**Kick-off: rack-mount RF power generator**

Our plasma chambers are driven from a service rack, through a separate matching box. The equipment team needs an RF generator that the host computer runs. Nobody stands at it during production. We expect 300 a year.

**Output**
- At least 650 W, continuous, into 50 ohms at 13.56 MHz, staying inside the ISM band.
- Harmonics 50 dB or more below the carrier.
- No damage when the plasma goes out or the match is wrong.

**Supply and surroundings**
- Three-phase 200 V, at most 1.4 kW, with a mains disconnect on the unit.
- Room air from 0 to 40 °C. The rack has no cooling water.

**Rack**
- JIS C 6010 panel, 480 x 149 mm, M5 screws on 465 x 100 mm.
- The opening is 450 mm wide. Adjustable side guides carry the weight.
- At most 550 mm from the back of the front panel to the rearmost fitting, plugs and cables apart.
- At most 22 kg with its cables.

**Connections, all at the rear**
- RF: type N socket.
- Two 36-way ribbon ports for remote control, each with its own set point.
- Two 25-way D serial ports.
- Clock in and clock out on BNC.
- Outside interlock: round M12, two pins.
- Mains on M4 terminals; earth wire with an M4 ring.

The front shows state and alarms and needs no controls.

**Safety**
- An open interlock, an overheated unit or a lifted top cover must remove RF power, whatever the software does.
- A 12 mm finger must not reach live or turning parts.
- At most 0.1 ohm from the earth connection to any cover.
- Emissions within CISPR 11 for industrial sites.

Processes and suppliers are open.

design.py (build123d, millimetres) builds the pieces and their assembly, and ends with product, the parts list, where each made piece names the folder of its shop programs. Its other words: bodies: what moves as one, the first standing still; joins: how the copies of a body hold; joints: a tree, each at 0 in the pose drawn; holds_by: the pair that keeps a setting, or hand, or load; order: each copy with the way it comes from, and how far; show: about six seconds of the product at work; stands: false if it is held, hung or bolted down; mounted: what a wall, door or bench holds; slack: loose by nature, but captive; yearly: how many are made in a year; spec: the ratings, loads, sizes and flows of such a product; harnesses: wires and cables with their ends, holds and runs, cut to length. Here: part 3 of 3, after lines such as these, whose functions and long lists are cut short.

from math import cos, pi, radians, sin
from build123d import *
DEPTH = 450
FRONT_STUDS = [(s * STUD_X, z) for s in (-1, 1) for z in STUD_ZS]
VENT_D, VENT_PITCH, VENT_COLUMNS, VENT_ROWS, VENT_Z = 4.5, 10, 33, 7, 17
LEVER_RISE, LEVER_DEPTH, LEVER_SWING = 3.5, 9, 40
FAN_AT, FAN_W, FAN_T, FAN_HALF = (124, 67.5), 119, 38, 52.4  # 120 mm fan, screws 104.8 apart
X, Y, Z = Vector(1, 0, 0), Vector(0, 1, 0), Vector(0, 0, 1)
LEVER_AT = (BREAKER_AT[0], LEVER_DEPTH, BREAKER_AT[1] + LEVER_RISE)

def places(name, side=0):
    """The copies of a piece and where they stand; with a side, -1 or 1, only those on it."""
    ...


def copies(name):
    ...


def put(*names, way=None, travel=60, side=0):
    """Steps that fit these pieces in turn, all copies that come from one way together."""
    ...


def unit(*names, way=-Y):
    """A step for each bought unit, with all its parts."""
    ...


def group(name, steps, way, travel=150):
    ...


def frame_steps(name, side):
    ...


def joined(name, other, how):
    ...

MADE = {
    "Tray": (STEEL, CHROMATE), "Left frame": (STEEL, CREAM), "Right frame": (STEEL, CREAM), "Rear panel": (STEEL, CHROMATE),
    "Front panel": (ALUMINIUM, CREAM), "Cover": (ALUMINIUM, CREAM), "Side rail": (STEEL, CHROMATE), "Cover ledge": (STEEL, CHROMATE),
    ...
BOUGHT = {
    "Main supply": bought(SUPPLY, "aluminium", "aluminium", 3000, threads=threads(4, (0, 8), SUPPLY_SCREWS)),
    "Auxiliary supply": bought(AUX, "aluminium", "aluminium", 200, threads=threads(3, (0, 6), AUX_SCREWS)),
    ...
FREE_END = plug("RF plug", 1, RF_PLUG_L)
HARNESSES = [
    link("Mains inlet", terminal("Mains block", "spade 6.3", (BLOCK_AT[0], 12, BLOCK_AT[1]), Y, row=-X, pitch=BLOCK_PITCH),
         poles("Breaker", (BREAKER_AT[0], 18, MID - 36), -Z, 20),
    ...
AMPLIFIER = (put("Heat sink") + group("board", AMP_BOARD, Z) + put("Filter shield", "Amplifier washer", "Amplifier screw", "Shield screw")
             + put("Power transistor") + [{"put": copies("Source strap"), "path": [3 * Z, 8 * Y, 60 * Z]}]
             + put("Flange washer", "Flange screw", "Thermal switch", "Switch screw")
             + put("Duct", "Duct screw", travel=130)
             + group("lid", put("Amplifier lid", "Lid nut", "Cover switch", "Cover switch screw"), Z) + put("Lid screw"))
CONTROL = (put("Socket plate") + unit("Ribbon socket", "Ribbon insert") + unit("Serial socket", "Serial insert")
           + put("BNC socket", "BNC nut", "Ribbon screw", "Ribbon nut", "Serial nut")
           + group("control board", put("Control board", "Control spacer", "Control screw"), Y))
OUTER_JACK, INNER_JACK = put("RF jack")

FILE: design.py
REAR = (put("Rear panel", "Rear nut M3", "Rear nut M4", "Interlock socket", "Interlock nut", "Grommet", "Blind grommet")
        + group("control", CONTROL, Y) + put("Spacer screw") + put("Coupler body", way=Y) + put("Coupler screw", "Jack tag")
        + group("line", [OUTER_JACK] + put("Coupler rod", way=Y), -Y) + [INNER_JACK]
        + put("Jack screw", "Inlet screw", "Pickup board", "Pickup screw")
        + unit("Mains block", "Mains terminal") + put("Block washer", "Block lock washer", "Block screw", "Block nut", "Guard post", "Post nut")
        + put("Terminal washer", "Terminal lock washer", "Terminal screw")
        + unit("Fan frame", "Fan rotor") + put("Fan guard", "Fan washer", "Fan lock washer", "Fan screw")
        + put("Earth post", "Toothed washer", "Earth nut", "Lug lock washer", "Lug nut"))
# The studs are pressed in before the panel is painted
FRONT = (put("Front panel", "Front stud", "Ledge stud", "Lamp board stud", way=Y)
         + [step for k, (ledge, nuts) in enumerate(zip(put("Cover ledge"), put("Cover nut")), 1) for step in group(f"ledge {k}", [ledge, nuts], -Y)]
         + put("Ledge nut", "Lamp board spacer", "Lamp board", "Lamp board nut", way=-Y))

product = {
    "name": "Rack-mount RF power generator, 13.56 MHz, 750 W",
    "yearly": 300,
    "pieces": {**{name: {"folder": name.lower().replace(" ", "_"), "material": material, "finish": finish}
                  for name, (material, finish) in MADE.items()}, **BOUGHT},
    "bodies": {"case": ["Tray-1"], "rotor": ["Fan rotor-1"], "lever": ["Breaker lever-1"], "free plug": ["RF plug-2"]},
    "joins": [
        *joined("Front stud", "Front panel", "press"), *joined("Lamp board stud", "Front panel", "press"),
        *joined("Driver standoff", "Tray", "press"), *joined("Tray standoff", "Tray", "press"), *joined("Tray nut", "Tray", "press"),
        *joined("Rear nut M3", "Rear panel", "press"), *joined("Rear nut M4", "Rear panel", "press"),
        *[[copy, frame, "press"] for frame, side in (("Left frame-1", -1), ("Right frame-1", 1))
          for name in ("Frame nut M3", "Frame nut M4") for copy in places(name, side)],
        *joined("Ledge stud", "Front panel", "press"), *joined("Lid nut", "Amplifier lid", "press"),
        *[[copy, f"Cover ledge-{k % 2 + 1}", "press"] for k, copy in enumerate(copies("Cover nut"))],
        *joined("Tie mount", "Main supply", "glue"),
        *joined("Mains terminal", "Mains block", "press"),  # fixed in the block as sold
        *joined("Choke winding", "Amplifier board", "glue"),  # a bed of silicone takes its weight off the leads
        *[[copy, "Cover-2", "rests"] for copy in copies("Hank tape") + ["Serial plug-2"]],
        *joined("RF jack", "Coupler rod", "solder"), *joined("Primary tube", "Tap plate", "solder"),
        *[[f"Primary tube-{k}", f"Drain plate-{k}", "solder"] for k in (1, 2)],
        *[[f"Dust cap-{k}", f"BNC socket-{k}", "press"] for k in (1, 2)],  # pushed over the bayonet pins by hand
        *[[f"Ribbon insert-{k}", f"Ribbon socket-{k}", "press"] for k in (1, 2)],  # fixed in its shell as sold
        *[join for name in ("Power transistor", "Source strap", "Thermal switch", "Output jack", "Filter coil", "Drain plate", "Tap plate",
                            "Output winding", "Choke winding") for join in joined(name, "Amplifier board", "solder")],
        *[join for name in ("Ribbon socket", "Serial socket", "BNC socket") for join in joined(name, "Control board", "solder")],
    ],
    "joints": [
        {"name": "fan", "type": "hinge", "on": "case", "moves": "rotor", "at": [FAN_AT[0], -FAN_T / 2, FAN_AT[1]], "axis": Y},
        {"name": "breaker", "type": "hinge", "on": "case", "moves": "lever", "at": LEVER_AT, "axis": -X, "range": [0, LEVER_SWING],
         "holds_by": ["Breaker-1", "Breaker lever-1"]},
        {"name": "dangle", "type": "ball", "on": "case", "moves": "free plug", "at": FREE_END["at"], "axis": FREE_END["out"], "slack": True},
    ],
    "order": (put("Tray") + put("Driver standoff", way=-Z) + put("Tray standoff", way=Z) + put("Tray nut")
              + unit("Main supply", "Supply terminals", way=Z) + unit("Auxiliary supply", "Auxiliary terminals", way=Z)
              + unit("Line filter", "Filter terminals", way=Z) + put("Contactor", "Fuse block", "Tie mount")
              + group("amplifier", AMPLIFIER, Z)
              + group("breaker", put("Breaker bracket") + unit("Breaker", "Breaker lever") + put("Breaker screw"), Z)
              + put("Unit lock washer", "Under screw", "Auxiliary screw", "Unit screw", "Driver board", "Driver screw", travel=150)
              + frame_steps("Left frame", -1) + frame_steps("Right frame", 1) + put("Tray screw")
              + group("rear", REAR, -Y) + put("Rear screw") + group("front", FRONT, Y)
              + [{"put": [copy], "path": [-20 * Y, -0.3 * x * X, 150 * Z]} for copy, (x, _) in zip(copies("Front nut"), FRONT_STUDS)]
              + [{"put": ["Line plug-1"], "path": [-15 * X, 100 * Z]}, {"put": ["Line plug-2"], "path": [15 * Y, 60 * X, 100 * Z]}]
              + put("Cover", "Cover screw", "Lip screw", "Terminal guard", "Guard screw")
              + [{"put": [copy], "from": way, "travel": 30} for copy, way in zip(copies("Side rail"), (-X, X))]
              + put("Rail screw", "Dust cap", "Serial plug", "Hood screw", "Interlock plug") + put("RF plug", "Earth lug", way=-Y)
              + put("Earth washer", "Earth lock washer", "Earth screw", "Hank tape")),
    "harnesses": HARNESSES,
    "show": [{"move": {"breaker": LEVER_SWING}, "seconds": 1}, {"light": True, "seconds": 1}, {"move": {"fan": 2160}, "seconds": 4, "steady": True}],
    "stands": False,
    "mounted": ["Front panel-1", "Side rail-1", "Side rail-2"],
    "spec": {
        "mates": [["RF jack-1", "N jack"], ["Front panel-1", "JIS C 6010 panel 480 x 149"], ["Serial socket-2", "D-sub 25"],
                  ["Ribbon socket-1", "ribbon 36"], ["BNC socket-1", "BNC jack"], ["Mains terminal-1", "M4"]],
        "volts": 200, "watts": 1200, "range_c": [0, 40], "grams": 19000,  # watts from the three-phase mains, at 750 W of RF
        "flows": [{"of": "air", "in": [0, DEPTH - 5, VENT_Z + 30], "out": [FAN_AT[0] + 40, -2, FAN_AT[1]]}],
    },
}
